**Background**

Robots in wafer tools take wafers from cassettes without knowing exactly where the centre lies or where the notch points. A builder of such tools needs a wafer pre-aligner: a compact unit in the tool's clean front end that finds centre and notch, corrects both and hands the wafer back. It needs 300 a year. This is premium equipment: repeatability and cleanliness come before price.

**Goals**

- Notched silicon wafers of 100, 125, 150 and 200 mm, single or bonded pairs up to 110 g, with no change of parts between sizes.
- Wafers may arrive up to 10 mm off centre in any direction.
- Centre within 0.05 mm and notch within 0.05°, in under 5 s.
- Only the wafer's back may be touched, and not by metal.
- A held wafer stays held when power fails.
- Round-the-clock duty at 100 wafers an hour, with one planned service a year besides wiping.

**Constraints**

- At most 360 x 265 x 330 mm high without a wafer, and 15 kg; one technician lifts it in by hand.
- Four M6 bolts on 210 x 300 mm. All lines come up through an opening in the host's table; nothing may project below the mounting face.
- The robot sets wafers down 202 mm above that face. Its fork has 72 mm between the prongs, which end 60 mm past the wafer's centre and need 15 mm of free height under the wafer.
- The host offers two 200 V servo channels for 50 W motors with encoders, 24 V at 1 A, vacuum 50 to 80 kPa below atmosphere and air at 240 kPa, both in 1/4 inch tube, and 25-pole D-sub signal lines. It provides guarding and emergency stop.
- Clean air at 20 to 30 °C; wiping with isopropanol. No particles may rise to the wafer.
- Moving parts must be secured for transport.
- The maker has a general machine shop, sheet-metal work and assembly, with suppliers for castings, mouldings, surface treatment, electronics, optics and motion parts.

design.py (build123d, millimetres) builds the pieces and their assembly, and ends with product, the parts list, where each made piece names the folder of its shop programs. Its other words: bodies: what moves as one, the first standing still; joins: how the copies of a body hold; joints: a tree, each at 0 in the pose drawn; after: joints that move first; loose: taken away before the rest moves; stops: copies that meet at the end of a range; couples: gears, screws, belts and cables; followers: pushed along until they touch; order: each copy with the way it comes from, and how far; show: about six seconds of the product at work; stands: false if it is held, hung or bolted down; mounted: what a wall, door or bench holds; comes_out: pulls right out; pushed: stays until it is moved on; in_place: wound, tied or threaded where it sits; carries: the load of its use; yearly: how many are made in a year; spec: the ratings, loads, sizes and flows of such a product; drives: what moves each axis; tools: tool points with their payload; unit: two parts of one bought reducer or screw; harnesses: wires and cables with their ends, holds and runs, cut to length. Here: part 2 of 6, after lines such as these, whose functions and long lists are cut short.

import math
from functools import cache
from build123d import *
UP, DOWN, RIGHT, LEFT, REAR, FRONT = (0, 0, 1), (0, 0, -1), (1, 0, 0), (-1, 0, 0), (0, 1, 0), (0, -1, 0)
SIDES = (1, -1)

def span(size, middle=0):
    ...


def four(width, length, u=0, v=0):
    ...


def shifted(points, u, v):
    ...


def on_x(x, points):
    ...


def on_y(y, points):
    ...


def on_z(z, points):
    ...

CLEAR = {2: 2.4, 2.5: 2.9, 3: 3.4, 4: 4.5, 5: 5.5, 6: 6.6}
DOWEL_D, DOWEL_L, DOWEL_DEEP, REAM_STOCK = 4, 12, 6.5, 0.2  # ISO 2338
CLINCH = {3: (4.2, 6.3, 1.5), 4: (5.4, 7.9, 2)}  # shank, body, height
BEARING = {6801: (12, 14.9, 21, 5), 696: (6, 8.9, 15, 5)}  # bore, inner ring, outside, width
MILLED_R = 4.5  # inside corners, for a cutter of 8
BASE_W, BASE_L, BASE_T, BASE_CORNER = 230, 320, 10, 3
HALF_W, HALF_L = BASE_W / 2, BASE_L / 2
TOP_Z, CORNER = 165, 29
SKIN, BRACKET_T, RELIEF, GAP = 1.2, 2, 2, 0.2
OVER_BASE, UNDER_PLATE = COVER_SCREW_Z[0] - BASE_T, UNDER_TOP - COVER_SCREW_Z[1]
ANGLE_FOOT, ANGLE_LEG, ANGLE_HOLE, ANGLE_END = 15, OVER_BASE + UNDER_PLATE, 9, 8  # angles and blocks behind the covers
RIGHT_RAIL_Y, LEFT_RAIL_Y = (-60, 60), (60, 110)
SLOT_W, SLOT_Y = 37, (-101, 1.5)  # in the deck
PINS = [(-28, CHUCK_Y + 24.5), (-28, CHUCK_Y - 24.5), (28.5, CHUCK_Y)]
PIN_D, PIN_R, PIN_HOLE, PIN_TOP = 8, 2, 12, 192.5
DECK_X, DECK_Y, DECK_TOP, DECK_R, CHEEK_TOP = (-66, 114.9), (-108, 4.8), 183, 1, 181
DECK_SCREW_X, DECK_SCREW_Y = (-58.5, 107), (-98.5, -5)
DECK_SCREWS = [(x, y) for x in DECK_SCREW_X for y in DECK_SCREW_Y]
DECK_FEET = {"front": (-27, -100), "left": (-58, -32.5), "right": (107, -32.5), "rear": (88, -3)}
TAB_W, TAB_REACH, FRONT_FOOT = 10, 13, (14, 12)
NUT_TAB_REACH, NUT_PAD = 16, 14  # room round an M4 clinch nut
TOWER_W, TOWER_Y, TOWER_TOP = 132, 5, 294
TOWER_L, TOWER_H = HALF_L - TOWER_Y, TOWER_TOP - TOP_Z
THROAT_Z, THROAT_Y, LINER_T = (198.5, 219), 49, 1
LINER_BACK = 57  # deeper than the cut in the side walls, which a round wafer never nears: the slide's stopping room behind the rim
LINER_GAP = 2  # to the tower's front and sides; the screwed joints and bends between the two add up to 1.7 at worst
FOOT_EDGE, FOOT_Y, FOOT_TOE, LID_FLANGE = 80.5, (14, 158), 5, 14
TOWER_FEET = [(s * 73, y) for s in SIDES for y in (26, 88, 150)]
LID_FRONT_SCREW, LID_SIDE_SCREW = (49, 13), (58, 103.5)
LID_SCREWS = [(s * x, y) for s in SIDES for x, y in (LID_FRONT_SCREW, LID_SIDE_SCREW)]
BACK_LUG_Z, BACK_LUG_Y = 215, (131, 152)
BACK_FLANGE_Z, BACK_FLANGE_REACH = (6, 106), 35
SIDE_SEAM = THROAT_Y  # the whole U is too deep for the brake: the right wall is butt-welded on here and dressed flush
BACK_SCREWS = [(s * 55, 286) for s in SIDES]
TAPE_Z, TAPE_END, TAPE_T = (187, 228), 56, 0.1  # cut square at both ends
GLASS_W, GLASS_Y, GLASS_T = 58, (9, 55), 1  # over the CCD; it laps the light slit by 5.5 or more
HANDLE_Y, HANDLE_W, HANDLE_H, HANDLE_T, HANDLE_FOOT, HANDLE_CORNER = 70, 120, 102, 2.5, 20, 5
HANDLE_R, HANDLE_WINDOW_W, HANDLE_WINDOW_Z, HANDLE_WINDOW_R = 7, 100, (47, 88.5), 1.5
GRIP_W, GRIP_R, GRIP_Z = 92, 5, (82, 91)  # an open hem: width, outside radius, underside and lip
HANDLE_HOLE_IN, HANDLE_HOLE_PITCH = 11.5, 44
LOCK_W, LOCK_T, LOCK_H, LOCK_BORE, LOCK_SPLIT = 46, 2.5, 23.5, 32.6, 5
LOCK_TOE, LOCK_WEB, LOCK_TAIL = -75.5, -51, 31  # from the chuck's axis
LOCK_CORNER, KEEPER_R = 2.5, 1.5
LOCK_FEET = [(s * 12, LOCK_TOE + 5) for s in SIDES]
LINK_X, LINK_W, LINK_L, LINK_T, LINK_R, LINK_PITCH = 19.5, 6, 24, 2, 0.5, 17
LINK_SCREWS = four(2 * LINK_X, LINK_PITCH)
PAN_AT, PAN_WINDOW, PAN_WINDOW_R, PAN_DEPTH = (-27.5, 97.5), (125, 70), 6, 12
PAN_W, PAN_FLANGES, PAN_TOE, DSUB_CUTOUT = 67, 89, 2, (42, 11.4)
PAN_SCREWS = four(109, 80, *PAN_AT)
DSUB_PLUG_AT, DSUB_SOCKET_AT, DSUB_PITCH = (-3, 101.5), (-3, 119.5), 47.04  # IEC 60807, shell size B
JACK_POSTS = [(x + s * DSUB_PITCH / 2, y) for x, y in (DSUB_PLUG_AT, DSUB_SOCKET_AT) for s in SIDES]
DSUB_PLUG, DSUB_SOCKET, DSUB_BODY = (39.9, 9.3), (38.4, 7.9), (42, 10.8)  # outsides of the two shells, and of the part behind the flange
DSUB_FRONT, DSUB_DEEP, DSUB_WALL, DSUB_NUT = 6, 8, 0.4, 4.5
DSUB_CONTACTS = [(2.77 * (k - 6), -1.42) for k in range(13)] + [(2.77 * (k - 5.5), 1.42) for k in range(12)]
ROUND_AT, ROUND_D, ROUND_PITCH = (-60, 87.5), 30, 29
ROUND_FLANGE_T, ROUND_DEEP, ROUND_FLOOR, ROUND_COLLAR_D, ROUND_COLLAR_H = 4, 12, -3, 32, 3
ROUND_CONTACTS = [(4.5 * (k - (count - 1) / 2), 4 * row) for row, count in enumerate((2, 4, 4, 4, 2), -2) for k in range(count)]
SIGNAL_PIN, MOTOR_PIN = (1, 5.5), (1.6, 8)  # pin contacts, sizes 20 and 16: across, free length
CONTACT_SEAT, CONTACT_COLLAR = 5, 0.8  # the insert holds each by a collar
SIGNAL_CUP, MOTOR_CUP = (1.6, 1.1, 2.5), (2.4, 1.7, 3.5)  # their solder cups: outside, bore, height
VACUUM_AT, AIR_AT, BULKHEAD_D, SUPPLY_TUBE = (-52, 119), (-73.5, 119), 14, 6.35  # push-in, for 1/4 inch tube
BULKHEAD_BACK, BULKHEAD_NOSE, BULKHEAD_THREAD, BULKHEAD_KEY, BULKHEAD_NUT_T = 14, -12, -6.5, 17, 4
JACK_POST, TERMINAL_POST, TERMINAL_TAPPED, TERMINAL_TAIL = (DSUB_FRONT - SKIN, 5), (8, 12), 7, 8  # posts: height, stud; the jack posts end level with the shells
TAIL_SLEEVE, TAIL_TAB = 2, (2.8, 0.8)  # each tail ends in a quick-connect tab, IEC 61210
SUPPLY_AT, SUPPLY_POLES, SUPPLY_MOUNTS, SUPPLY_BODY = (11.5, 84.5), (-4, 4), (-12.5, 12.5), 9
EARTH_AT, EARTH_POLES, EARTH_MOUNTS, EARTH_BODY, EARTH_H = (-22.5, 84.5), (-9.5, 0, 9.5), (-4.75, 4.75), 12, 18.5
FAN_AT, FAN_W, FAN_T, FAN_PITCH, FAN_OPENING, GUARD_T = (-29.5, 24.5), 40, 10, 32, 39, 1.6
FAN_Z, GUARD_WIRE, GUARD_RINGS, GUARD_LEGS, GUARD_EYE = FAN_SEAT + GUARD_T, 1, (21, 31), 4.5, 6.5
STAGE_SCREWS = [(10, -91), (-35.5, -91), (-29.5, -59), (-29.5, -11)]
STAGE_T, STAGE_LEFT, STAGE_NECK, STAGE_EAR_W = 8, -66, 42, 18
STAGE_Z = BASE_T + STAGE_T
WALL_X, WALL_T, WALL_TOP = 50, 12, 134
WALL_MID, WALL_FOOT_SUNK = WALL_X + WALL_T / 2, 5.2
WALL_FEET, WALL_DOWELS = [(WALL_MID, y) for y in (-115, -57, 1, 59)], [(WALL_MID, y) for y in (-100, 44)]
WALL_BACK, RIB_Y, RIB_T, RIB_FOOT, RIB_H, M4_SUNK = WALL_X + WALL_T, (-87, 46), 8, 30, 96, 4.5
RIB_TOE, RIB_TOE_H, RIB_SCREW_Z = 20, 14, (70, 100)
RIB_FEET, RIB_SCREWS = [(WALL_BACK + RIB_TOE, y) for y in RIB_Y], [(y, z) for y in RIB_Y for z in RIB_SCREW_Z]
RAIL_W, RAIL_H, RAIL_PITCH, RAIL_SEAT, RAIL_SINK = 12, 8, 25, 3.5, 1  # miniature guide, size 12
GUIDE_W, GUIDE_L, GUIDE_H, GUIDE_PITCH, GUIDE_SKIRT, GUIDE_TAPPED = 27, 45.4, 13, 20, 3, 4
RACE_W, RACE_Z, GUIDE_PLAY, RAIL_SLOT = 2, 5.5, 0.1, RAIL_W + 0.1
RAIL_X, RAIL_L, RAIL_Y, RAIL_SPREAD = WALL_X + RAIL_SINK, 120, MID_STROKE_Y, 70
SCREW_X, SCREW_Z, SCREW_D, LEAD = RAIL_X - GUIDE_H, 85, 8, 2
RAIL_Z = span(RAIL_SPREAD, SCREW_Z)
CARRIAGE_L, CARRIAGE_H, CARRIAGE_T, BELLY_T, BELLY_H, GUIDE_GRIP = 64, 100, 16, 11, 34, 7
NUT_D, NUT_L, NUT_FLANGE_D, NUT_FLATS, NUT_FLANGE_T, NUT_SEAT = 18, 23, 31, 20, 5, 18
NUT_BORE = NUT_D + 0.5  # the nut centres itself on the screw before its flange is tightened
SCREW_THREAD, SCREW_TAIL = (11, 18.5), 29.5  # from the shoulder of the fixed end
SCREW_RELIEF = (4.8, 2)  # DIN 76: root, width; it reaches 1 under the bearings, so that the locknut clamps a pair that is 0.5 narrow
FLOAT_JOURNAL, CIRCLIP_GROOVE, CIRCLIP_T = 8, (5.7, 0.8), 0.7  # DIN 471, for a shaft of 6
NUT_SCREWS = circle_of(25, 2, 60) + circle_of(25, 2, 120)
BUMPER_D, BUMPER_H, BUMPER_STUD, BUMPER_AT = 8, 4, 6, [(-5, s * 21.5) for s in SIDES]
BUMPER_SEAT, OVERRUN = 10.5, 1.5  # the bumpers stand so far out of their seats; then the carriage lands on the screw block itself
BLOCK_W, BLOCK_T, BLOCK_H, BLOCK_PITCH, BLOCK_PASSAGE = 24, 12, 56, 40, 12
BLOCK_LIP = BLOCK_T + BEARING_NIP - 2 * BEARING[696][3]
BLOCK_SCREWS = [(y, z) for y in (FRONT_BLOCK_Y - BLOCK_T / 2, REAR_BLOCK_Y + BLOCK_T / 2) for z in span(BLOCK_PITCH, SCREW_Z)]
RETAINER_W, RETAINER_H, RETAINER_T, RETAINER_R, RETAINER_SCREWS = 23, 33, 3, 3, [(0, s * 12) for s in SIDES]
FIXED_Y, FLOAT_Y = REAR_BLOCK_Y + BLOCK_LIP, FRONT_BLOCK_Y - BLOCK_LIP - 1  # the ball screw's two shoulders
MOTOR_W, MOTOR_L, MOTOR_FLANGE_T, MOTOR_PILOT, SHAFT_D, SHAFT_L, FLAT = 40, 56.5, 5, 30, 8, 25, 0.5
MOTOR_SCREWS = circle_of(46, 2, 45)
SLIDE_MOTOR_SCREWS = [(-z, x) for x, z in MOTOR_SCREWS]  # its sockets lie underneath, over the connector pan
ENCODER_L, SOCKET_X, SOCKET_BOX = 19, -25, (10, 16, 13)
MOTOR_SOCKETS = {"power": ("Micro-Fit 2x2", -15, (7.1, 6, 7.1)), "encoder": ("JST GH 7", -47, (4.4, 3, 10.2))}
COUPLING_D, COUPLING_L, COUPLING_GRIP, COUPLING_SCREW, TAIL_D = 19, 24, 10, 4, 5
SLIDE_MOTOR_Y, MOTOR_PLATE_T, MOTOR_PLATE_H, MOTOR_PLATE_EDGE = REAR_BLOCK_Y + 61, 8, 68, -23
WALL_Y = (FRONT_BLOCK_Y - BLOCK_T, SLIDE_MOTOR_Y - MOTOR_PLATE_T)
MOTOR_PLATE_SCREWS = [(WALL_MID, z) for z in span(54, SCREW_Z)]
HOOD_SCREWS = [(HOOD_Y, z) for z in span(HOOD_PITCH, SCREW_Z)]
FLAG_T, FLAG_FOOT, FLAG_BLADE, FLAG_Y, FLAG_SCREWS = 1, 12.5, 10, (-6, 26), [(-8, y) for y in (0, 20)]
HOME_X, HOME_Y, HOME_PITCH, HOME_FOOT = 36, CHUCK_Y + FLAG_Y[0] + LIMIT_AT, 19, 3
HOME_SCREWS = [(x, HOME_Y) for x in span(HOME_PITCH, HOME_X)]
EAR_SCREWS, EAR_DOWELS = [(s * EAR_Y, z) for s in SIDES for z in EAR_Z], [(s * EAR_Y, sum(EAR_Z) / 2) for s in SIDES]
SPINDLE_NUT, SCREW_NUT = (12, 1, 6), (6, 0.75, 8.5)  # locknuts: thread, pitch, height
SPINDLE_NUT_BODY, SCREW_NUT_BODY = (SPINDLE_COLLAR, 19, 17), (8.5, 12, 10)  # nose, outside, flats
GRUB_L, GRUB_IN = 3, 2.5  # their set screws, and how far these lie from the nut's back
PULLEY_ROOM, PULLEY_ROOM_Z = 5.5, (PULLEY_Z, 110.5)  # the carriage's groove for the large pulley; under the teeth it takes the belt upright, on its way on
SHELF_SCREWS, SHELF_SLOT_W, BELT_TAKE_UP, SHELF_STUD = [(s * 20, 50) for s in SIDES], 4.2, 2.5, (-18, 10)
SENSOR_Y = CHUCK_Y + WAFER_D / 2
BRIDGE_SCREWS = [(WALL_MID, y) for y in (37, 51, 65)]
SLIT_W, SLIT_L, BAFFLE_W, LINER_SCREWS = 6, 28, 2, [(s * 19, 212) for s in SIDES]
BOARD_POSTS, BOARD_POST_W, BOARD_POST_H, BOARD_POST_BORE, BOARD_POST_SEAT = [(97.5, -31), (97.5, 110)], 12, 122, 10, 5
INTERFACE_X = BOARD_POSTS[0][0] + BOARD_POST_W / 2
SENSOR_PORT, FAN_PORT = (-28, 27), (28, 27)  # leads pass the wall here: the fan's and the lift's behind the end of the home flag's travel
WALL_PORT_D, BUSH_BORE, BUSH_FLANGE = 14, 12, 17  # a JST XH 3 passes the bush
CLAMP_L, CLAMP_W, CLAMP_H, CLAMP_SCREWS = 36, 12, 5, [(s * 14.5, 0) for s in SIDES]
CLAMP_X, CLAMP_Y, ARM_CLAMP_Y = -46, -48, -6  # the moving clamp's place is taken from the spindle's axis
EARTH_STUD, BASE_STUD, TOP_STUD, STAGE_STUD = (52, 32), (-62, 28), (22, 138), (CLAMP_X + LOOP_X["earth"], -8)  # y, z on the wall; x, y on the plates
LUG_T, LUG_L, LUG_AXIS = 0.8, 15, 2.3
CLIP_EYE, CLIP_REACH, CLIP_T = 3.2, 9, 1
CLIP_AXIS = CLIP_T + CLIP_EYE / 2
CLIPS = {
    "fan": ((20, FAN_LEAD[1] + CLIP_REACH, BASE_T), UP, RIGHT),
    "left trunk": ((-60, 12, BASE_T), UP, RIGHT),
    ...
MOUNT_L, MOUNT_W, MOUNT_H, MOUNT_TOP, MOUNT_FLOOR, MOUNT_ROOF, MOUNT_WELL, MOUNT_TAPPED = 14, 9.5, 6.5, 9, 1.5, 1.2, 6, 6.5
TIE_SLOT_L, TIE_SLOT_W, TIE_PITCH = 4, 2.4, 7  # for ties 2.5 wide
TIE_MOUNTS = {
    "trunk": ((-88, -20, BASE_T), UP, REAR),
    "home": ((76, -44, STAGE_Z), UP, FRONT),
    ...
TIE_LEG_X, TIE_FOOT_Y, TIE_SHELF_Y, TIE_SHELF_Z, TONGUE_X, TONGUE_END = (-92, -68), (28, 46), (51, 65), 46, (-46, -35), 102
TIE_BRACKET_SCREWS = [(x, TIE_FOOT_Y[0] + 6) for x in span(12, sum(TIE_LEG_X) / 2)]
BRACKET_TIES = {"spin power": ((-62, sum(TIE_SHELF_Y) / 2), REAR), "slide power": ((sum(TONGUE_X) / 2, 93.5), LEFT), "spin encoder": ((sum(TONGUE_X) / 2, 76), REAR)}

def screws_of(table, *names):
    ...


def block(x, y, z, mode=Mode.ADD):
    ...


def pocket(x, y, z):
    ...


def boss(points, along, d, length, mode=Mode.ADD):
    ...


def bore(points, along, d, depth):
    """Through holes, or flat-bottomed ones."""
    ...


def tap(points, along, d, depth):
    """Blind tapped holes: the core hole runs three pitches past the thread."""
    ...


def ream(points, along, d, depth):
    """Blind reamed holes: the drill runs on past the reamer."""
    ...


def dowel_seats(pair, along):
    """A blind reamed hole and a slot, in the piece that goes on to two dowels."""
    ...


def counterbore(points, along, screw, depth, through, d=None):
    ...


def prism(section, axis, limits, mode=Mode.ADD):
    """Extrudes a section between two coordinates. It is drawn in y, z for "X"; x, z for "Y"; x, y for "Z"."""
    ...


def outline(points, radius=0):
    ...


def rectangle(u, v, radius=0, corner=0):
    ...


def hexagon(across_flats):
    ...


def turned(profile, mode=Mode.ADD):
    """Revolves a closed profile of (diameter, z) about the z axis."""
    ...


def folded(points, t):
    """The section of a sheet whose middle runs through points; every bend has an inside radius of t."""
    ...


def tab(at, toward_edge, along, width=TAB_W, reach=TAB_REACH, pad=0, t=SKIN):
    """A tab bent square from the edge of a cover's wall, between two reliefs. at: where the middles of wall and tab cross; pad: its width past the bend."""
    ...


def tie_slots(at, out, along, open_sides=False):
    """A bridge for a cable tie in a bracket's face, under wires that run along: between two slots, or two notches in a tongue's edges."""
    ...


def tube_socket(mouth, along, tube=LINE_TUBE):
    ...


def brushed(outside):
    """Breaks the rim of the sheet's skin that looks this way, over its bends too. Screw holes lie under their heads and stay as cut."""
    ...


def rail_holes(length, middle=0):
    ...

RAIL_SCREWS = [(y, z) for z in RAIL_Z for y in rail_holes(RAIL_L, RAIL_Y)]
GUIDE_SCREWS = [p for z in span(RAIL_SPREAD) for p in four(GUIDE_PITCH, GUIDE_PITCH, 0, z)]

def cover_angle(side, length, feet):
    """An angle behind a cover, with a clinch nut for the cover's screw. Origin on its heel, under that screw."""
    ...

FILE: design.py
def make_cover_block():
    """Takes a cover's screw, under the top plate or on the base. Origin at the foot of the face that the cover lies on."""
    with BuildPart() as piece:
        block((-ANGLE_FOOT, 0), span(ANGLE_FOOT), (0, ANGLE_LEG))
        bore([(-ANGLE_HOLE, 0, 0)], UP, CLEAR[3], ANGLE_LEG)
        bore([(0, 0, OVER_BASE)], LEFT, 4, ANGLE_FOOT)
    return piece.part


def make_left_cover_rail():
    with BuildPart() as rail:
        cover_angle(-1, (-ANGLE_END, LEFT_RAIL_Y[1] + ANGLE_END), LEFT_RAIL_Y)
    return rail.part


def make_right_cover_rail():
    with BuildPart() as rail:
        cover_angle(1, (RIGHT_RAIL_Y[0] - ANGLE_END, RIGHT_RAIL_Y[1] + ANGLE_END), RIGHT_RAIL_Y)
        pocket((-ANGLE_FOOT, -ANGLE_HOLE - 1), span(STAGE_EAR_W + 6, BOARD_POSTS[0][1]), (0, BRACKET_T))  # clears the stage base's ear
    return rail.part


# ================================================================ deck
DECK_WALL_H = DECK_TOP - SKIN - TOP_Z
DECK_LEFT, DECK_RIGHT = DECK_X[0] + SKIN / 2, DECK_X[1] - SKIN / 2
DECK_FRONT, DECK_REAR = DECK_Y[0] + SKIN / 2, DECK_Y[1] - SKIN / 2
FRONT_WALL_NUTS = [p for p in DECK_SCREWS if p != (DECK_SCREW_X[0], DECK_SCREW_Y[1])]
REAR_WALL_NUTS = [(DECK_SCREW_X[0], DECK_SCREW_Y[1])]


def make_deck_front_wall():
    """Front and right wall of the deck. Origin in the middle of the top plate's face."""
    high, low, end = DECK_WALL_H - SKIN / 2, SKIN / 2, DECK_X[0] + SKIN + GAP
    with BuildPart() as wall:
        prism(folded([(end, DECK_FRONT), (DECK_RIGHT, DECK_FRONT), (DECK_RIGHT, DECK_Y[1])], SKIN), "Z", (0, DECK_WALL_H))
        tab((DECK_SCREW_X[0], DECK_FRONT, high), UP, REAR, 2 * (DECK_SCREW_X[0] - end), NUT_TAB_REACH)
        for y in DECK_SCREW_Y:
            tab((DECK_RIGHT, y, high), UP, LEFT, reach=NUT_TAB_REACH, pad=NUT_PAD)
        tab((DECK_FEET["front"][0], DECK_FRONT, low), DOWN, REAR, *FRONT_FOOT)
        tab((DECK_RIGHT, DECK_FEET["right"][1], low), DOWN, LEFT)
        bore(on_z(DECK_WALL_H, FRONT_WALL_NUTS), DOWN, CLINCH[4][0], SKIN)
        bore(on_z(0, [DECK_FEET["front"], DECK_FEET["right"]]), UP, CLEAR[3], SKIN)
    return wall.part


def make_deck_rear_wall():
    """Left and rear wall of the deck. Origin in the middle of the top plate's face."""
    with BuildPart() as wall:
        path = [(DECK_LEFT, DECK_Y[0]), (DECK_LEFT, DECK_REAR), (DECK_X[1] - SKIN - GAP, DECK_REAR)]
        prism(folded(path, SKIN), "Z", (0, DECK_WALL_H))
        tab((DECK_LEFT, DECK_SCREW_Y[1], DECK_WALL_H - SKIN / 2), UP, RIGHT, reach=NUT_TAB_REACH, pad=NUT_PAD)
        tab((DECK_LEFT, DECK_FEET["left"][1], SKIN / 2), DOWN, RIGHT)
        tab((DECK_FEET["rear"][0], DECK_REAR, SKIN / 2), DOWN, FRONT)
        bore(on_z(DECK_WALL_H, REAR_WALL_NUTS), DOWN, CLINCH[4][0], SKIN)
        bore(on_z(0, [DECK_FEET["left"], DECK_FEET["rear"]]), UP, CLEAR[3], SKIN)
    return wall.part


def make_deck_lid():
    with BuildPart() as lid:
        prism(rectangle(DECK_X, DECK_Y, radius=DECK_R), "Z", (0, SKIN))
        with BuildSketch():
            with Locations((0, sum(SLOT_Y) / 2)):
                SlotOverall(SLOT_Y[1] - SLOT_Y[0], SLOT_W, rotation=90)
        extrude(amount=SKIN, mode=Mode.SUBTRACT)
        bore(on_z(0, PINS), UP, PIN_HOLE, SKIN)
        bore(on_z(0, DECK_SCREWS), UP, CLEAR[4], SKIN)
        brushed(UP)
    return lid.part


# ================================================================ tower
TOWER_IN = TOWER_W / 2 - SKIN


def tower_walls():
    """Front and side walls with their foot flanges. Origin in the middle of the top plate's face."""
    x, y, lid_tab = (TOWER_W - SKIN) / 2, TOWER_Y + SKIN / 2, TOWER_H - 1.5 * SKIN
    prism(folded([(-x, HALF_L), (-x, y), (x, y), (x, HALF_L)], SKIN), "Z", (0, TOWER_H))
    pocket(span(TOWER_W), (TOWER_Y, THROAT_Y), [z - TOP_Z for z in THROAT_Z])
    for s in SIDES:
        tab((s * x, sum(FOOT_Y) / 2, SKIN / 2), DOWN, (s, 0, 0), FOOT_Y[1] - FOOT_Y[0], FOOT_EDGE - x)
        tab((s * LID_FRONT_SCREW[0], y, lid_tab), UP, REAR)
        tab((s * x, LID_SIDE_SCREW[1], lid_tab), UP, (-s, 0, 0))
    toes = edges().filter_by(Axis.Z).group_by(Axis.X)
    chamfer(toes[0] + toes[-1], FOOT_TOE)
    bore(on_z(0, TOWER_FEET), UP, CLEAR[3], SKIN)
    bore(on_z(TOWER_H - SKIN, LID_SCREWS), DOWN, CLINCH[3][0], SKIN)
    bore([(TOWER_W / 2, v, BACK_LUG_Z - TOP_Z) for v in BACK_LUG_Y], LEFT, CLEAR[3], TOWER_W)


def make_tower_shell():
    with BuildPart() as shell:
        tower_walls()
        pocket((0, FOOT_EDGE), (SIDE_SEAM, HALF_L), (0, TOWER_H))
    return shell.part


def make_tower_side():
    with BuildPart() as side:
        tower_walls()
        block((0, FOOT_EDGE), (SIDE_SEAM, HALF_L), (0, TOWER_H), Mode.INTERSECT)
    return side.part


def make_tower_lid():
    """Origin on its upper face, over the middle of the base. The back panel is screwed to its flange."""
    flange = HALF_L - 1.5 * SKIN
    with BuildPart() as lid:
        prism(folded([(TOWER_Y + SKIN + GAP, -SKIN / 2), (flange, -SKIN / 2), (flange, -LID_FLANGE)], SKIN), "X", span(2 * (TOWER_IN - GAP)))
        bore(on_z(0, LID_SCREWS), DOWN, CLEAR[3], SKIN)
        fillet(lid.edges().filter_by(Axis.Z).group_by(Axis.Y)[0], SKIN)
        bore(on_y(HALF_L - SKIN, shifted(BACK_SCREWS, 0, -TOWER_TOP)), FRONT, CLINCH[3][0], SKIN)
    return lid.part


def make_tower_back():
    """Origin at the foot of its outer face."""
    lug_z = BACK_LUG_Z - TOP_Z
    with BuildPart() as back:
        block(span(2 * (TOWER_IN - GAP)), (-SKIN, 0), (GAP, TOWER_H))
        for s in SIDES:
            tab((s * (TOWER_IN - SKIN / 2), -SKIN / 2, sum(BACK_FLANGE_Z) / 2), (s, 0, 0), FRONT, BACK_FLANGE_Z[1] - BACK_FLANGE_Z[0], BACK_FLANGE_REACH)
        bore([(TOWER_IN, y - HALF_L, lug_z) for y in BACK_LUG_Y], LEFT, CLINCH[3][0], 2 * TOWER_IN)
        bore(on_y(0, shifted(BACK_SCREWS, 0, -TOP_Z)), FRONT, CLEAR[3], SKIN)
    return back.part


def make_throat_liner():
    """A black channel that lines the throat. It hangs on the sensor frame, clear of the tower. Origin on its floor, on the optical axis."""
    height, mouth, back = THROAT_Z[1] - THROAT_Z[0], TOWER_Y + SKIN + LINER_GAP - SENSOR_Y, LINER_BACK + LINER_T / 2 - SENSOR_Y
    low, high = -LINER_T / 2, height + LINER_T / 2
    with BuildPart() as liner:
        prism(folded([(mouth, low), (back, low), (back, high), (mouth, high)], LINER_T), "X", span(2 * (TOWER_IN - LINER_GAP)))
        fillet(liner.edges().filter_by(Axis.Z).group_by(Axis.Y)[0], SKIN)
        for width, z in ((BAFFLE_W, low), (SLIT_W, high)):  # light slits; the narrow one in the floor screens the CCD from the room
            prism(rectangle(span(width), span(SLIT_L), radius=LINER_T / 2), "Z", span(LINER_T, z), Mode.SUBTRACT)
        bore(on_y(back - LINER_T, shifted(LINER_SCREWS, 0, -THROAT_Z[0])), REAR, CLEAR[3], 2 * LINER_T)
    return liner.part


def make_window():
    """A filter for the lamp's 660 nm, coated side down. It closes the slit over the CCD."""
    with BuildPart() as glass:
        block(span(GLASS_W), span(GLASS_Y[1] - GLASS_Y[0]), (0, GLASS_T))
    return glass.part


def make_tape():
    """Origin at the foot of the strip, on the tower's front."""
    length, height = TAPE_END - TOWER_Y, (0, TAPE_Z[1] - TAPE_Z[0])
    with BuildPart() as tape:
        prism(rectangle(span(TOWER_W + 2 * TAPE_T), (-TAPE_T, TOWER_L), radius=2 * SKIN + TAPE_T), "Z", height)
        prism(rectangle(span(TOWER_W), (0, TOWER_L), radius=2 * SKIN), "Z", height, Mode.SUBTRACT)
        pocket(span(BASE_W), (length, TOWER_L), height)
    return tape.part


# ================================================================ handles and shipping lock
def make_handle():
    """Origin on its heel; foot and grip point to -x."""
    x, hem = -HANDLE_T / 2, GRIP_Z[0] + GRIP_R
    with BuildPart() as handle:
        prism(folded([(-HANDLE_FOOT, HANDLE_T / 2), (x, HANDLE_T / 2), (x, HANDLE_H)], HANDLE_T), "Y", span(HANDLE_W))
        fillet(handle.edges().filter_by(Axis.X).group_by(Axis.Z)[-1], HANDLE_R)
        chamfer(handle.edges().filter_by(Axis.Z).group_by(Axis.X)[0], HANDLE_CORNER)
        prism(rectangle(span(HANDLE_WINDOW_W), HANDLE_WINDOW_Z, radius=HANDLE_WINDOW_R), "X", (-HANDLE_T, 0), Mode.SUBTRACT)
        with BuildSketch(Plane.XZ):
            with Locations((-GRIP_R, hem)):
                Circle(GRIP_R)
                Circle(GRIP_R - HANDLE_T, mode=Mode.SUBTRACT)
                Rectangle(2 * GRIP_R, GRIP_R, align=(Align.CENTER, Align.MIN), mode=Mode.SUBTRACT)
        extrude(amount=GRIP_W / 2, both=True)
        block(span(HANDLE_T, x), span(GRIP_W), (hem, HANDLE_WINDOW_Z[1]))
        block(span(HANDLE_T, -2 * GRIP_R - x), span(GRIP_W), (hem, GRIP_Z[1]))
        bore([(-HANDLE_HOLE_IN, y, 0) for y in span(HANDLE_HOLE_PITCH)], UP, CLEAR[4], HANDLE_T)
    return handle.part


def make_lock_bracket():
    """Origin on the chuck's axis, on the top plate."""
    low, high = LOCK_T / 2, LOCK_H - LOCK_T / 2
    with BuildPart() as bracket:
        prism(folded([(LOCK_TOE, low), (LOCK_WEB, low), (LOCK_WEB, high), (-LOCK_SPLIT / 2, high)], LOCK_T), "X", span(LOCK_W))
        ends = bracket.edges().filter_by(Axis.Z).group_by(Axis.Y)
        chamfer(ends[0] + ends[-1], LOCK_CORNER)
        bore([(0, 0, LOCK_H)], DOWN, LOCK_BORE, LOCK_T)
        bore(on_z(LOCK_H, LINK_SCREWS[2:]), DOWN, 2.5, LOCK_T)
        bore(on_z(0, LOCK_FEET), UP, CLEAR[4], LOCK_T)
    return bracket.part


def make_lock_keeper():
    """Closes the ring round the chuck. Origin on the chuck's axis."""
    with BuildPart() as keeper:
        prism(rectangle(span(LOCK_W), (LOCK_SPLIT / 2, LOCK_TAIL), radius=KEEPER_R), "Z", (0, LOCK_T))
        bore([(0, 0, 0)], UP, LOCK_BORE, LOCK_T)
        bore(on_z(0, LINK_SCREWS[:2]), UP, 2.5, LOCK_T)
    return keeper.part


def make_lock_link():
    with BuildPart() as link:
        prism(rectangle(span(LINK_W), span(LINK_L), radius=LINK_R), "Z", (0, LINK_T))
        bore([(0, y, 0) for y in span(LINK_PITCH)], UP, CLEAR[2.5], LINK_T)
    return link.part


# ================================================================ connector pan and fan
def along_x(at, offsets):
    return [(at[0] + x, at[1]) for x in offsets]


def d_shape(length, width, x=0, y=0):
    """The outline of a D-sub shell: its flanks lean 10 degrees."""
    lean = width * math.tan(math.radians(10))
    corners = [(-length / 2, -width / 2), (length / 2, -width / 2), (length / 2 - lean, width / 2), (lean - length / 2, width / 2)]
    return outline(shifted(corners, x, y), radius=width / 4)

def make_connector_pan():
    """Origin in the middle of the base's window, on the base."""
    def here(points):
        return shifted(points, -PAN_AT[0], -PAN_AT[1])

    wall, floor, end, half = (PAN_W + SKIN) / 2, PAN_DEPTH + SKIN / 2, PAN_WINDOW[0] / 2, PAN_WINDOW[0] / 2 - 2 * SKIN
    hat = [(PAN_FLANGES / 2, SKIN / 2), (wall, SKIN / 2), (wall, floor)]
    with BuildPart() as pan:
        prism(folded(hat + [(-y, z) for y, z in reversed(hat)], SKIN), "X", span(2 * half))
        toes = pan.edges().filter_by(Axis.Z).group_by(Axis.Y)
        chamfer(toes[0] + toes[-1], PAN_TOE)
        for s in SIDES:
            prism(folded([(s * half, floor), (s * end, floor), (s * end, GAP)], SKIN), "Y", span(PAN_W - 3 * SKIN))
            block(span(SKIN, s * end), span(PAN_W - 2 * GAP), (GAP, PAN_DEPTH - 2 * SKIN))  # the walls close the corners, all but the bends' reliefs
            block(span(2 * end + SKIN), span(SKIN, s * wall), (2.5 * SKIN, PAN_DEPTH - 2 * SKIN))
        for x, y in here([DSUB_PLUG_AT, DSUB_SOCKET_AT]):
            prism(d_shape(*DSUB_CUTOUT, x, y), "Z", span(SKIN, floor), Mode.SUBTRACT)
        for points, d in (
            ([ROUND_AT], ROUND_COLLAR_D + 0.6),
            ([VACUUM_AT, AIR_AT], BULKHEAD_D + 0.4),
            (JACK_POSTS + four(ROUND_PITCH, ROUND_PITCH, *ROUND_AT) + along_x(EARTH_AT, EARTH_MOUNTS), CLEAR[3]),
            (along_x(SUPPLY_AT, SUPPLY_POLES) + along_x(EARTH_AT, EARTH_POLES), 3.4),
            (along_x(SUPPLY_AT, SUPPLY_MOUNTS), CLINCH[3][0]),
        ):
            bore(on_z(PAN_DEPTH, here(points)), UP, d, SKIN)
        bore(on_z(0, here(PAN_SCREWS)), UP, CLEAR[4], SKIN)
    return pan.part


def dsub_core(shell, front, mode=Mode.ADD):
    """What lies inside a D-sub's shell, from its back to front."""
    for size, limits in ((shell, (front, DSUB_DEEP)), (DSUB_BODY, (1, DSUB_DEEP))):
        prism(d_shape(*[side - 2 * DSUB_WALL for side in size]), "Z", limits, mode)


def dsub_shell(size):
    """Origin on the face of its flange, behind the panel; it opens downward."""
    nuts = [(x, 0, 0) for x in span(DSUB_PITCH)]
    with BuildPart() as shell:
        prism(rectangle(span(53), span(12.5), radius=1), "Z", (0, 1))
        prism(d_shape(*DSUB_BODY), "Z", (0, DSUB_NUT))
        prism(d_shape(*size), "Z", (-DSUB_FRONT, 0))
        boss(nuts, UP, 5, DSUB_NUT)
        bore(nuts, UP, 3, DSUB_NUT)
        dsub_core(size, -DSUB_FRONT, Mode.SUBTRACT)
    return shell.part


def contact_cavities(face, points, d):
    bore(on_z(face, points), UP, d, CONTACT_SEAT)
    bore(on_z(face + CONTACT_SEAT / 2, points), UP, d + CONTACT_COLLAR, CONTACT_COLLAR)


def solder_cups(back, points, outside, inside, height):
    boss(on_z(back, points), UP, outside, height)
    bore(on_z(back, points), UP, inside, height)


def make_plug_insert():
    with BuildPart() as insert:
        dsub_core(DSUB_PLUG, 0)
        contact_cavities(0, DSUB_CONTACTS, SIGNAL_PIN[0])
        solder_cups(DSUB_DEEP, DSUB_CONTACTS, *SIGNAL_CUP)
    return insert.part


def make_socket_insert():
    with BuildPart() as insert:
        dsub_core(DSUB_SOCKET, -DSUB_FRONT)
        bore(on_z(-DSUB_FRONT, DSUB_CONTACTS), UP, 1.5, DSUB_FRONT)
        solder_cups(DSUB_DEEP, DSUB_CONTACTS, *SIGNAL_CUP)
    return insert.part


def contact_pin(d, length):
    """Origin on the insert's face; it points down."""
    with BuildPart() as pin:
        turned([(0, CONTACT_SEAT), (d, CONTACT_SEAT), (d, d / 2 - length), (d / 2, -length), (0, -length)])
        boss([(0, 0, CONTACT_SEAT / 2)], UP, d + CONTACT_COLLAR, CONTACT_COLLAR)
    return pin.part


def make_round_receptacle():
    with BuildPart() as receptacle:
        prism(rectangle(span(36), span(36), radius=3.5), "Z", (0, ROUND_FLANGE_T))
        turned([(0, ROUND_DEEP), (24, ROUND_DEEP), (24, 0), (ROUND_D, 0), (ROUND_D, -16), (ROUND_D - 1.5, -17), (25.5, -17), (25.5, ROUND_FLOOR), (0, ROUND_FLOOR)])
        boss([(0, 0, 0)], DOWN, ROUND_COLLAR_D, ROUND_COLLAR_H)
        contact_cavities(ROUND_FLOOR, ROUND_CONTACTS, MOTOR_PIN[0])
        solder_cups(ROUND_DEEP, ROUND_CONTACTS, *MOTOR_CUP)
        bore(on_z(0, four(ROUND_PITCH, ROUND_PITCH)), UP, 3, ROUND_FLANGE_T)
    return receptacle.part


def make_bulkhead_union():
    """Origin on the shoulder that lies behind the panel."""
    with BuildPart() as union:
        turned([(0, BULKHEAD_BACK), (12, BULKHEAD_BACK), (12, 0), (BULKHEAD_D, 0), (BULKHEAD_D, BULKHEAD_THREAD),
                (11.5, BULKHEAD_THREAD), (11.5, BULKHEAD_NOSE), (0, BULKHEAD_NOSE)])
        prism(hexagon(BULKHEAD_KEY), "Z", (0, BULKHEAD_NUT_T))
        for d, depth in ((4.6, BULKHEAD_BACK - BULKHEAD_NOSE), (SUPPLY_TUBE + 0.05, 13), (8, 4)):  # passage, the tube's socket, the button's
            bore([(0, 0, BULKHEAD_NOSE)], UP, d, depth)
        bore([(0, 0, -9)], UP, 9, 1)
        tube_socket((0, 0, BULKHEAD_BACK), DOWN, SUPPLY_TUBE)
    return union.part


def make_release_button():
    with BuildPart() as button:
        turned([(6.4, -8), (9, -8), (9, -9), (8, -9), (8, -12.5), (11.5, -12.5), (11.5, -14), (10.5, -14.5), (6.4, -14.5)])
    return button.part


def hex_nut(across_flats, height, d):
    with BuildPart() as nut:
        prism(hexagon(across_flats), "Z", (0, height))
        lead = 0.06 * across_flats
        turned([(d, 0), (0.98 * across_flats, 0), (1.2 * across_flats, lead), (1.2 * across_flats, height - lead), (0.98 * across_flats, height), (d, height)], Mode.INTERSECT)
    return nut.part


def hex_post(height, stud):
    """A hexagon post, M3 inside and outside. Origin on its shoulder."""
    with BuildPart() as post:
        prism(hexagon(4.75), "Z", (0, height))
        boss([(0, 0, 0)], DOWN, 3, stud)
        bore([(0, 0, height)], DOWN, 3, height - 1.5)
    return post.part


def terminal_body(length, width, body, height, poles):
    """A feed-through barrier block. Origin on the panel's face; it points down, its sleeved tails up."""
    pitch = poles[1] - poles[0]
    block(span(length), span(width), (-body, 0))
    for x in [p - pitch / 2 for p in poles] + [poles[-1] + pitch / 2]:
        block(span(1.2, x), span(width), (-height, 0))
    bore([(x, 0, -body) for x in poles], UP, 3, TERMINAL_TAPPED)
    boss([(x, 0, 0) for x in poles], UP, 3, TAIL_SLEEVE)
    for x in poles:
        block(span(TAIL_TAB[0], x), span(TAIL_TAB[1]), (0, TERMINAL_TAIL))


def make_supply_terminal():
    with BuildPart() as terminal:
        terminal_body(33, 13, SUPPLY_BODY, 16, SUPPLY_POLES)
        bore([(x, 0, 0) for x in SUPPLY_MOUNTS], DOWN, CLEAR[3], SUPPLY_BODY)
    return terminal.part


def make_earth_terminal():
    with BuildPart() as terminal:
        terminal_body(29.7, 14, EARTH_BODY, EARTH_H, EARTH_POLES)
        bore([(x, 0, 0) for x in EARTH_MOUNTS], DOWN, 3, 6)
        for s in SIDES:  # notches for the cover's lips
            pocket(span(30), (s * 6.5, s * 7), (0.8 - EARTH_H, 1.6 - EARTH_H))
    return terminal.part


def make_terminal_cover():
    with BuildPart() as cover:
        block(span(30.9), span(15.2), (-EARTH_H - 0.8, 1.5 - EARTH_H))
        pocket(span(29.7), span(14), (-EARTH_H, 0.8 - EARTH_H))
        pocket(span(29.7), span(13.2), (-EARTH_H, 0))
    return cover.part


def make_tie_bracket():
    """Origin in the middle of the base's upper face"""
    half, top = BRACKET_T / 2, TIE_SHELF_Z - BASE_T
    riser, sheet = TIE_FOOT_Y[1] - half, (top - BRACKET_T, top)
    with BuildPart() as bracket:
        prism(folded([(TIE_FOOT_Y[0], half), (riser, half), (riser, top - half), (TIE_SHELF_Y[1], top - half)], BRACKET_T), "X", TIE_LEG_X)
        block((TIE_LEG_X[1], TONGUE_X[1]), TIE_SHELF_Y, sheet)
        block(TONGUE_X, (TIE_SHELF_Y[1], TONGUE_END), sheet)
        fillet(bracket.edges().filter_by(Axis.Z).filter_by(lambda edge: edge.length < 2 * BRACKET_T), BRACKET_T)
        bore(on_z(0, TIE_BRACKET_SCREWS), UP, CLEAR[3], BRACKET_T)
        for name, (at, along) in BRACKET_TIES.items():
            tie_slots((*at, top), UP, along, open_sides=name == "spin encoder")
    return bracket.part


def make_fan_frame():
    with BuildPart() as frame:
        prism(rectangle(span(FAN_W), span(FAN_W), radius=3), "Z", (0, FAN_T))
        bore([(0, 0, 0)], UP, FAN_W - 2, FAN_T)
        block(span(FAN_W), span(2), (0, 1.5))
        block(span(2), span(FAN_W), (0, 1.5))
        turned([(0, 0), (21, 0), (21, 1.5), (8, 1.5), (8, 7.9), (3.05, 7.9), (3.05, 2.6), (5, 2.6), (5, 1.4), (0, 1.4)])
        bore(on_z(0, four(FAN_PITCH, FAN_PITCH)), UP, CLEAR[3], FAN_T)
    return frame.part


def make_fan_rotor():
    with BuildPart() as rotor:
        turned([(0, 1.5), (4.6, 1.5), (4.6, 2.5), (3, 2.5), (3, 8), (17, 8), (17, 2.2), (21, 2.2), (21, 9.5), (0, 9.5)])
        with BuildSketch(Plane.XY.offset(2.6)) as section:
            with BuildLine():
                Polyline((18.3, 2.4), (10, 0.6), (10, -0.6), (18.4, 0.8), close=True)
            make_face()
        blade = Solid.extrude_linear_with_rotation(section.sketch.face(), (0, 0, 0), (0, 0, 6.4), 38)
        with PolarLocations(0, 7):
            add(blade)
    return rotor.part


def make_fan_guard():
    """Two wire rings on four legs, each bent square from one eye to the next."""
    eyes, level = on_z(0, four(FAN_PITCH, FAN_PITCH)), 0.6 * GUARD_WIRE
    knee = GUARD_LEGS / math.sqrt(2)
    reach = (FAN_PITCH - knee) / 2
    with BuildPart() as guard:
        boss(eyes, UP, GUARD_EYE, GUARD_T)
        with BuildLine() as path:
            FilletPolyline((knee + reach, -reach, level), (knee, 0, level), (knee + reach, reach, level), radius=GUARD_WIRE)
        with BuildSketch(Plane(path.line @ 0, x_dir=DOWN, z_dir=path.line % 0)):
            Circle(GUARD_WIRE / 2)
        leg = sweep(path=path.line, mode=Mode.PRIVATE)
        with PolarLocations(0, 4):
            add(leg)
        with Locations((0, 0, GUARD_T - level)):
            for d in GUARD_RINGS:
                Torus(d / 2, GUARD_WIRE / 2)
        bore(eyes, UP, CLEAR[3], GUARD_T)
    return guard.part


# ================================================================ slide
def make_stage_base():
    """Origin on the middle of the base plate, on which it lies."""
    front, left, neck, right, ear = WALL_Y[0], STAGE_LEFT, STAGE_NECK, WALL_BACK + RIB_FOOT, INTERFACE_X
    first, second = (span(STAGE_EAR_W, y) for _, y in BOARD_POSTS)
    edge = [(left, front), (right, front), (right, first[0]), (ear, first[0]), (ear, first[1]), (right, first[1]),
            (right, second[0]), (ear, second[0]), (ear, second[1]), (neck, second[1]), (neck, 0), (left, 0)]
    with BuildPart() as plate:
        prism(outline(edge, radius=MILLED_R), "Z", (0, STAGE_T))
        counterbore(on_z(STAGE_T, STAGE_SCREWS), DOWN, 4, M4_SUNK, STAGE_T)
        counterbore(on_z(0, RIB_FEET), UP, 4, M4_SUNK, STAGE_T)
        bore(on_z(0, WALL_DOWELS), UP, DOWEL_D, STAGE_T)
        counterbore(on_z(0, WALL_FEET), UP, 5, WALL_FOOT_SUNK, STAGE_T)
        bore(on_z(0, BOARD_POSTS), UP, CLEAR[4], STAGE_T)
        holders = [(x, y) for x, y, _ in screws_of(CLIPS, "home") + screws_of(TIE_MOUNTS, "home", "fan", "supply", "signals")]
        bore(on_z(0, shifted(CLAMP_SCREWS, CLAMP_X, CLAMP_Y) + holders + HOME_SCREWS), UP, 3, STAGE_T)
        bore(on_z(0, [STAGE_STUD]), UP, 4, STAGE_T)
    return plate.part


def make_stage_wall():
    """Origin at the foot of the face that carries the rails."""
    def here(points):
        return shifted(points, 0, -STAGE_Z)

    height, middle = WALL_TOP - STAGE_Z, WALL_T / 2
    with BuildPart() as wall:
        block((0, WALL_T), WALL_Y, (0, height))
        for z in RAIL_Z:  # seats that line the rails up
            pocket((0, RAIL_SINK), WALL_Y, span(RAIL_SLOT, z - STAGE_Z))
        bore(on_x(0, here(RAIL_SCREWS + HOOD_SCREWS + [(y, z) for _, y, z in screws_of(TIE_MOUNTS, "wall")])), RIGHT, 3, WALL_T)
        bore(on_x(0, here(BLOCK_SCREWS)), RIGHT, CLEAR[4], WALL_T)
        bore(on_x(0, here([SENSOR_PORT, FAN_PORT])), RIGHT, WALL_PORT_D, WALL_T)
        bore(on_x(0, here([EARTH_STUD])), RIGHT, 4, WALL_T)
        counterbore(on_x(0, here(RIB_SCREWS)), RIGHT, 4, M4_SUNK, WALL_T)
        dowel_seats([(middle, y, 0) for _, y in WALL_DOWELS], UP)
        tap([(middle, y, 0) for _, y in WALL_FEET], UP, 5, 15)
        tap([(middle, y, height) for _, y in BRIDGE_SCREWS], DOWN, 5, 12)
        tap([(middle, WALL_Y[1], z - STAGE_Z) for _, z in MOTOR_PLATE_SCREWS], FRONT, 4, 10)
    return wall.part


def make_wall_rib():
    """Braces the wall against the stage base. Origin in the corner between the two."""
    with BuildPart() as rib:
        prism(outline([(0, 0), (RIB_FOOT, 0), (RIB_FOOT, RIB_TOE_H), (WALL_T, RIB_H), (0, RIB_H)]), "Y", span(RIB_T))
        tap([(RIB_TOE, 0, 0)], UP, 4, 10)
        tap([(0, 0, z - STAGE_Z) for z in RIB_SCREW_Z], RIGHT, 4, 10)
    return rib.part


def make_cable_bush():
    """Four barbed fingers catch behind the wall. Origin under its flange."""
    body, barb, catch, nose = WALL_PORT_D - 0.1, WALL_PORT_D + 0.8, -WALL_T - GAP, -WALL_T - 3
    with BuildPart() as bush:
        turned([(BUSH_BORE, nose), (body - 0.6, nose), (barb, catch), (body, catch), (body, 0), (BUSH_FLANGE, 0), (BUSH_FLANGE, 1.5), (BUSH_BORE + 1.5, 1.5), (BUSH_BORE, 0.5)])
        pocket(span(1.5), span(BUSH_FLANGE), (nose, -4))
        pocket(span(BUSH_FLANGE), span(1.5), (nose, -4))
    return bush.part


def make_cable_clip():
    """A P-clip for leads along x. Origin under its screw."""
    eye = [(-4, -CLIP_REACH, CLIP_AXIS)]
    with BuildPart() as clip:
        block(span(8), (-CLIP_REACH, 4), (0, 2 * CLIP_T))
        boss(eye, RIGHT, CLIP_EYE + 2 * CLIP_T, 8)
        bore(eye, RIGHT, CLIP_EYE, 8)
        bore([(0, 0, 0)], UP, CLEAR[3], 2 * CLIP_T)
    return clip.part


def make_tie_mount():
    """A saddle for wires along x; the tie passes under its roof, over the screw's head. Origin under its screw."""
    half = [(MOUNT_L / 2, 0), (MOUNT_L / 2, MOUNT_FLOOR), (MOUNT_TOP / 2, MOUNT_H)]
    with BuildPart() as mount:
        prism(outline(half + [(-y, z) for y, z in reversed(half)]), "X", span(MOUNT_W))
        pocket(span(TIE_SLOT_L), span(MOUNT_L), (MOUNT_FLOOR, MOUNT_H - MOUNT_ROOF))
        counterbore([(0, 0, MOUNT_H)], DOWN, 3, MOUNT_H - MOUNT_FLOOR, MOUNT_H, d=MOUNT_WELL)
    return mount.part


def make_ring_lug():
    """Origin under its eye; the wire leaves along x."""
    with BuildPart() as lug:
        boss([(0, 0, 0)], UP, 8, LUG_T)
        block((0, LUG_L), span(3), (0, LUG_T))
        boss([(LUG_L, 0, LUG_AXIS)], LEFT, 4.2, 8)
        bore([(0, 0, 0)], UP, 4.3, LUG_T)
    return lug.part


def guide_rail(length):
    """Origin in the middle of its seat; it runs along y."""
    with BuildPart() as rail:
        block(span(RAIL_W), span(length), (0, RAIL_H))
        for x in span(RAIL_W):
            pocket(span(RACE_W, x), span(length), span(RACE_W, RACE_Z))
        counterbore([(0, y, RAIL_H) for y in rail_holes(length)], DOWN, 3, RAIL_H - RAIL_SEAT, RAIL_H, d=6)
    return rail.part


@cache
def make_guide_block():
    """Origin on the rail's seat."""
    with BuildPart() as guide:
        block(span(GUIDE_W), span(32.4), (GUIDE_SKIRT, GUIDE_H))
        block(span(GUIDE_W - 1), span(GUIDE_L), (GUIDE_SKIRT, GUIDE_H - 0.5))  # end caps with wipers
        pocket(span(RAIL_W + GUIDE_PLAY), span(GUIDE_L), (GUIDE_SKIRT, RAIL_H + GUIDE_PLAY / 2))
        for x in span(RAIL_W):
            block(span(RACE_W - GUIDE_PLAY, x), span(GUIDE_L), span(RACE_W - GUIDE_PLAY, RACE_Z))
        bore(on_z(GUIDE_H, four(GUIDE_PITCH, GUIDE_PITCH)), DOWN, 3, GUIDE_TAPPED)
        for s in SIDES:  # grease holes
            bore([(0, s * GUIDE_L / 2, (RAIL_H + GUIDE_H) / 2)], (0, -s, 0), 2, 5)
    return guide.part


def make_carriage():
    """Origin on the ball screw's axis, in the plane of the guide blocks."""
    length, recess = span(CARRIAGE_L), span(BELLY_H)
    with BuildPart() as carriage:
        block((-CARRIAGE_T, 0), length, span(CARRIAGE_H))
        block((0, BELLY_T), (length[0], NUT_SEAT), ((GUIDE_W - RAIL_SPREAD) / 2, recess[1]))  # its lower edge lies on the lower guide block's datum face and squares the spindle
        pocket((-CARRIAGE_T, BELLY_T), (NUT_SEAT, length[1]), recess)
        pocket((-CARRIAGE_T, PULLEY_ROOM - CARRIAGE_T), length, [z - SCREW_Z for z in PULLEY_ROOM_Z])
        bore([(0, length[0], 0)], REAR, NUT_BORE, CARRIAGE_L)
        tap(on_y(NUT_SEAT, NUT_SCREWS), FRONT, 3, 7)
        counterbore(on_x(-CARRIAGE_T, GUIDE_SCREWS), RIGHT, 3, CARRIAGE_T - GUIDE_GRIP, CARRIAGE_T)
        bore(on_x(0, shifted(EAR_SCREWS + SHELF_SCREWS, 0, -SCREW_Z)), LEFT, 4, CARRIAGE_T)
        ream(on_x(-CARRIAGE_T, shifted(EAR_DOWELS, 0, -SCREW_Z)), RIGHT, DOWEL_D, DOWEL_DEEP)
        tap(on_z(-CARRIAGE_H / 2, shifted(FLAG_SCREWS, HOME_X - SCREW_X, 0)), UP, 3, 6)
    return carriage.part


def make_ball_screw():
    """Along z, from the shoulder of the fixed end."""
    far, journal, (root, width) = FLOAT_Y - FIXED_Y, BEARING[696][0], CIRCLIP_GROOVE
    end, groove = far - FLOAT_JOURNAL, far - BEARING[696][3]
    neck, seat_end = SCREW_RELIEF[0], SCREW_THREAD[0] - SCREW_RELIEF[1]
    with BuildPart() as screw:
        turned([(0, end), (journal - 1, end), (journal, end + 0.5), (journal, groove - width), (root, groove - width), (root, groove), (journal, groove),
                (journal, far), (SCREW_D, far), (SCREW_D, 0), (journal, 0), (journal, seat_end), (neck, seat_end), (neck, SCREW_THREAD[0]),
                (journal, SCREW_THREAD[0]), (journal, SCREW_THREAD[1]), (TAIL_D, SCREW_THREAD[1]), (TAIL_D, SCREW_TAIL), (0, SCREW_TAIL)])
        pocket((-TAIL_D, FLAT - TAIL_D / 2), span(TAIL_D), (SCREW_TAIL - COUPLING_GRIP, SCREW_TAIL))
    return screw.part


def make_circlip():
    """Its eyes are left out"""
    with BuildPart() as clip:
        boss([(0, -0.2, 0)], UP, 8.4, CIRCLIP_T)
        bore([(0, 0, 0)], UP, CIRCLIP_GROOVE[0], CIRCLIP_T)
        pocket(span(1), (0, SCREW_D), (0, CIRCLIP_T))
    return clip.part


def make_ball_nut():
    """Origin on the seat of its flange."""
    with BuildPart() as nut:
        turned([(SCREW_D + 0.1, -NUT_L), (NUT_D - 0.02, -NUT_L), (NUT_D - 0.02, 0), (NUT_FLANGE_D, 0),
                (NUT_FLANGE_D, NUT_FLANGE_T), (SCREW_D + 0.1, NUT_FLANGE_T)])
        block(span(NUT_FLATS), span(NUT_FLANGE_D), (-NUT_L, NUT_FLANGE_T), Mode.INTERSECT)
        bore(on_z(0, NUT_SCREWS), UP, CLEAR[3], NUT_FLANGE_T)
        bore([(-NUT_FLATS / 2, 0, NUT_FLANGE_T / 2)], RIGHT, 2, NUT_FLATS / 2)  # grease hole
    return nut.part


def make_screw_block():
    """Bearing housing at either end of the ball screw. Origin on the axis, on the face toward the carriage."""
    with BuildPart() as housing:
        block(span(BLOCK_W), (0, BLOCK_T), span(BLOCK_H))
        bore([(0, 0, 0)], REAR, BLOCK_PASSAGE, BLOCK_T)
        bore([(0, BLOCK_T, 0)], FRONT, BEARING[696][2], BLOCK_T - BLOCK_LIP)
        bore(on_y(0, RETAINER_SCREWS + BUMPER_AT), REAR, 3, BLOCK_T)
        bore(on_y(0, BUMPER_AT), REAR, BUMPER_SEAT, BUMPER_H - OVERRUN)
        tap([(BLOCK_W / 2, BLOCK_T / 2, z) for z in span(BLOCK_PITCH)], LEFT, 4, 10)
    return housing.part


def make_bearing_retainer():
    with BuildPart() as retainer:
        prism(rectangle(span(RETAINER_W), span(RETAINER_H), radius=RETAINER_R), "Z", (0, RETAINER_T))
        bore([(0, 0, 0)], UP, BLOCK_PASSAGE, RETAINER_T)
        bore(on_z(0, RETAINER_SCREWS), UP, CLEAR[3], RETAINER_T)
    return retainer.part


def locknut(size, nose, outside, flats):
    """Its nose bears on the inner ring only; a set screw along y locks it."""
    d, _, height = size
    nose_h = height - 2 * GRUB_IN
    with BuildPart() as nut:
        turned([(d, 0), (nose, 0), (nose, nose_h), (outside, nose_h), (outside, height - 0.3), (outside - 0.6, height), (d, height)])
        block(span(flats), span(outside + 1), (0, height), Mode.INTERSECT)
        bore([(0, 0, height - GRUB_IN)], REAR, 3, outside / 2)
    return nut.part


def make_screw_locknut():
    return locknut(SCREW_NUT, *SCREW_NUT_BODY)

def make_motor_plate():
    """Origin on the motor's axis, on its seat."""
    with BuildPart() as plate:
        block((MOTOR_PLATE_EDGE, WALL_BACK - SCREW_X), (-MOTOR_PLATE_T, 0), span(MOTOR_PLATE_H))
        bore([(0, 0, 0)], FRONT, MOTOR_PILOT, MOTOR_PLATE_T)
        bore(on_y(0, SLIDE_MOTOR_SCREWS), FRONT, 4, MOTOR_PLATE_T)
        bore(on_y(0, shifted(MOTOR_PLATE_SCREWS, -SCREW_X, -SCREW_Z)), FRONT, CLEAR[4], MOTOR_PLATE_T)
    return plate.part


def make_motor_case():
    """Origin on the flange's face; the shaft points along z."""
    with BuildPart() as case:
        prism(rectangle(span(MOTOR_W), span(MOTOR_W), corner=2), "Z", (-MOTOR_FLANGE_T, 0))
        prism(rectangle(span(MOTOR_W), span(MOTOR_W), corner=6), "Z", (ENCODER_L - MOTOR_L, -MOTOR_FLANGE_T))
        prism(rectangle(span(MOTOR_W), span(MOTOR_W), radius=12), "Z", (-MOTOR_L, ENCODER_L - MOTOR_L))  # the encoder's cover
        fillet(case.edges().group_by(Axis.Z)[0], 2)
        bore(on_z(-MOTOR_FLANGE_T, MOTOR_SCREWS), DOWN, 9, MOTOR_L)
        bore(on_z(0, MOTOR_SCREWS), DOWN, CLEAR[4], MOTOR_FLANGE_T)
        boss([(0, 0, 0)], UP, MOTOR_PILOT - 0.02, 2.5)
        turned([(0, 2.5), (SHAFT_D + 0.1, 2.5), (SHAFT_D + 0.1, -7.9), (16.5, -7.9), (16.5, -32.1), (0, -32.1)], Mode.SUBTRACT)
        for _, z, (across, deep, along) in MOTOR_SOCKETS.values():
            block(span(SOCKET_BOX[0], SOCKET_X), span(SOCKET_BOX[1]), span(SOCKET_BOX[2], z))
            pocket(span(across, SOCKET_X), (SOCKET_BOX[1] / 2 - deep, SOCKET_BOX[1] / 2), span(along, z))
    return case.part


def make_motor_shaft():
    with BuildPart() as shaft:
        turned([(0, -32), (16, -32), (16, -8), (SHAFT_D, -8), (SHAFT_D, SHAFT_L - 0.5), (SHAFT_D - 1, SHAFT_L), (0, SHAFT_L)])
        pocket((-SHAFT_D, FLAT - SHAFT_D / 2), span(SHAFT_D), (10, SHAFT_L))
    return shaft.part


def make_slide_coupling():
    """A slit coupling with a set screw on each shaft's flat. Origin at the motor's end."""
    with BuildPart() as sleeve:
        middle = COUPLING_L / 2
        turned([(SHAFT_D, 0), (COUPLING_D, 0), (COUPLING_D, COUPLING_L), (TAIL_D, COUPLING_L),
                (TAIL_D, middle + 1), (9, middle + 1), (9, middle - 1), (SHAFT_D, middle - 1)])
        for s in SIDES:
            pocket(span(COUPLING_D + 1), (-s * 6, s * COUPLING_D), span(0.6, middle + s * 2.5))
        bore([(0, 0, z) for z in (COUPLING_SCREW, COUPLING_L - COUPLING_SCREW)], LEFT, 3, COUPLING_D)
    return sleeve.part
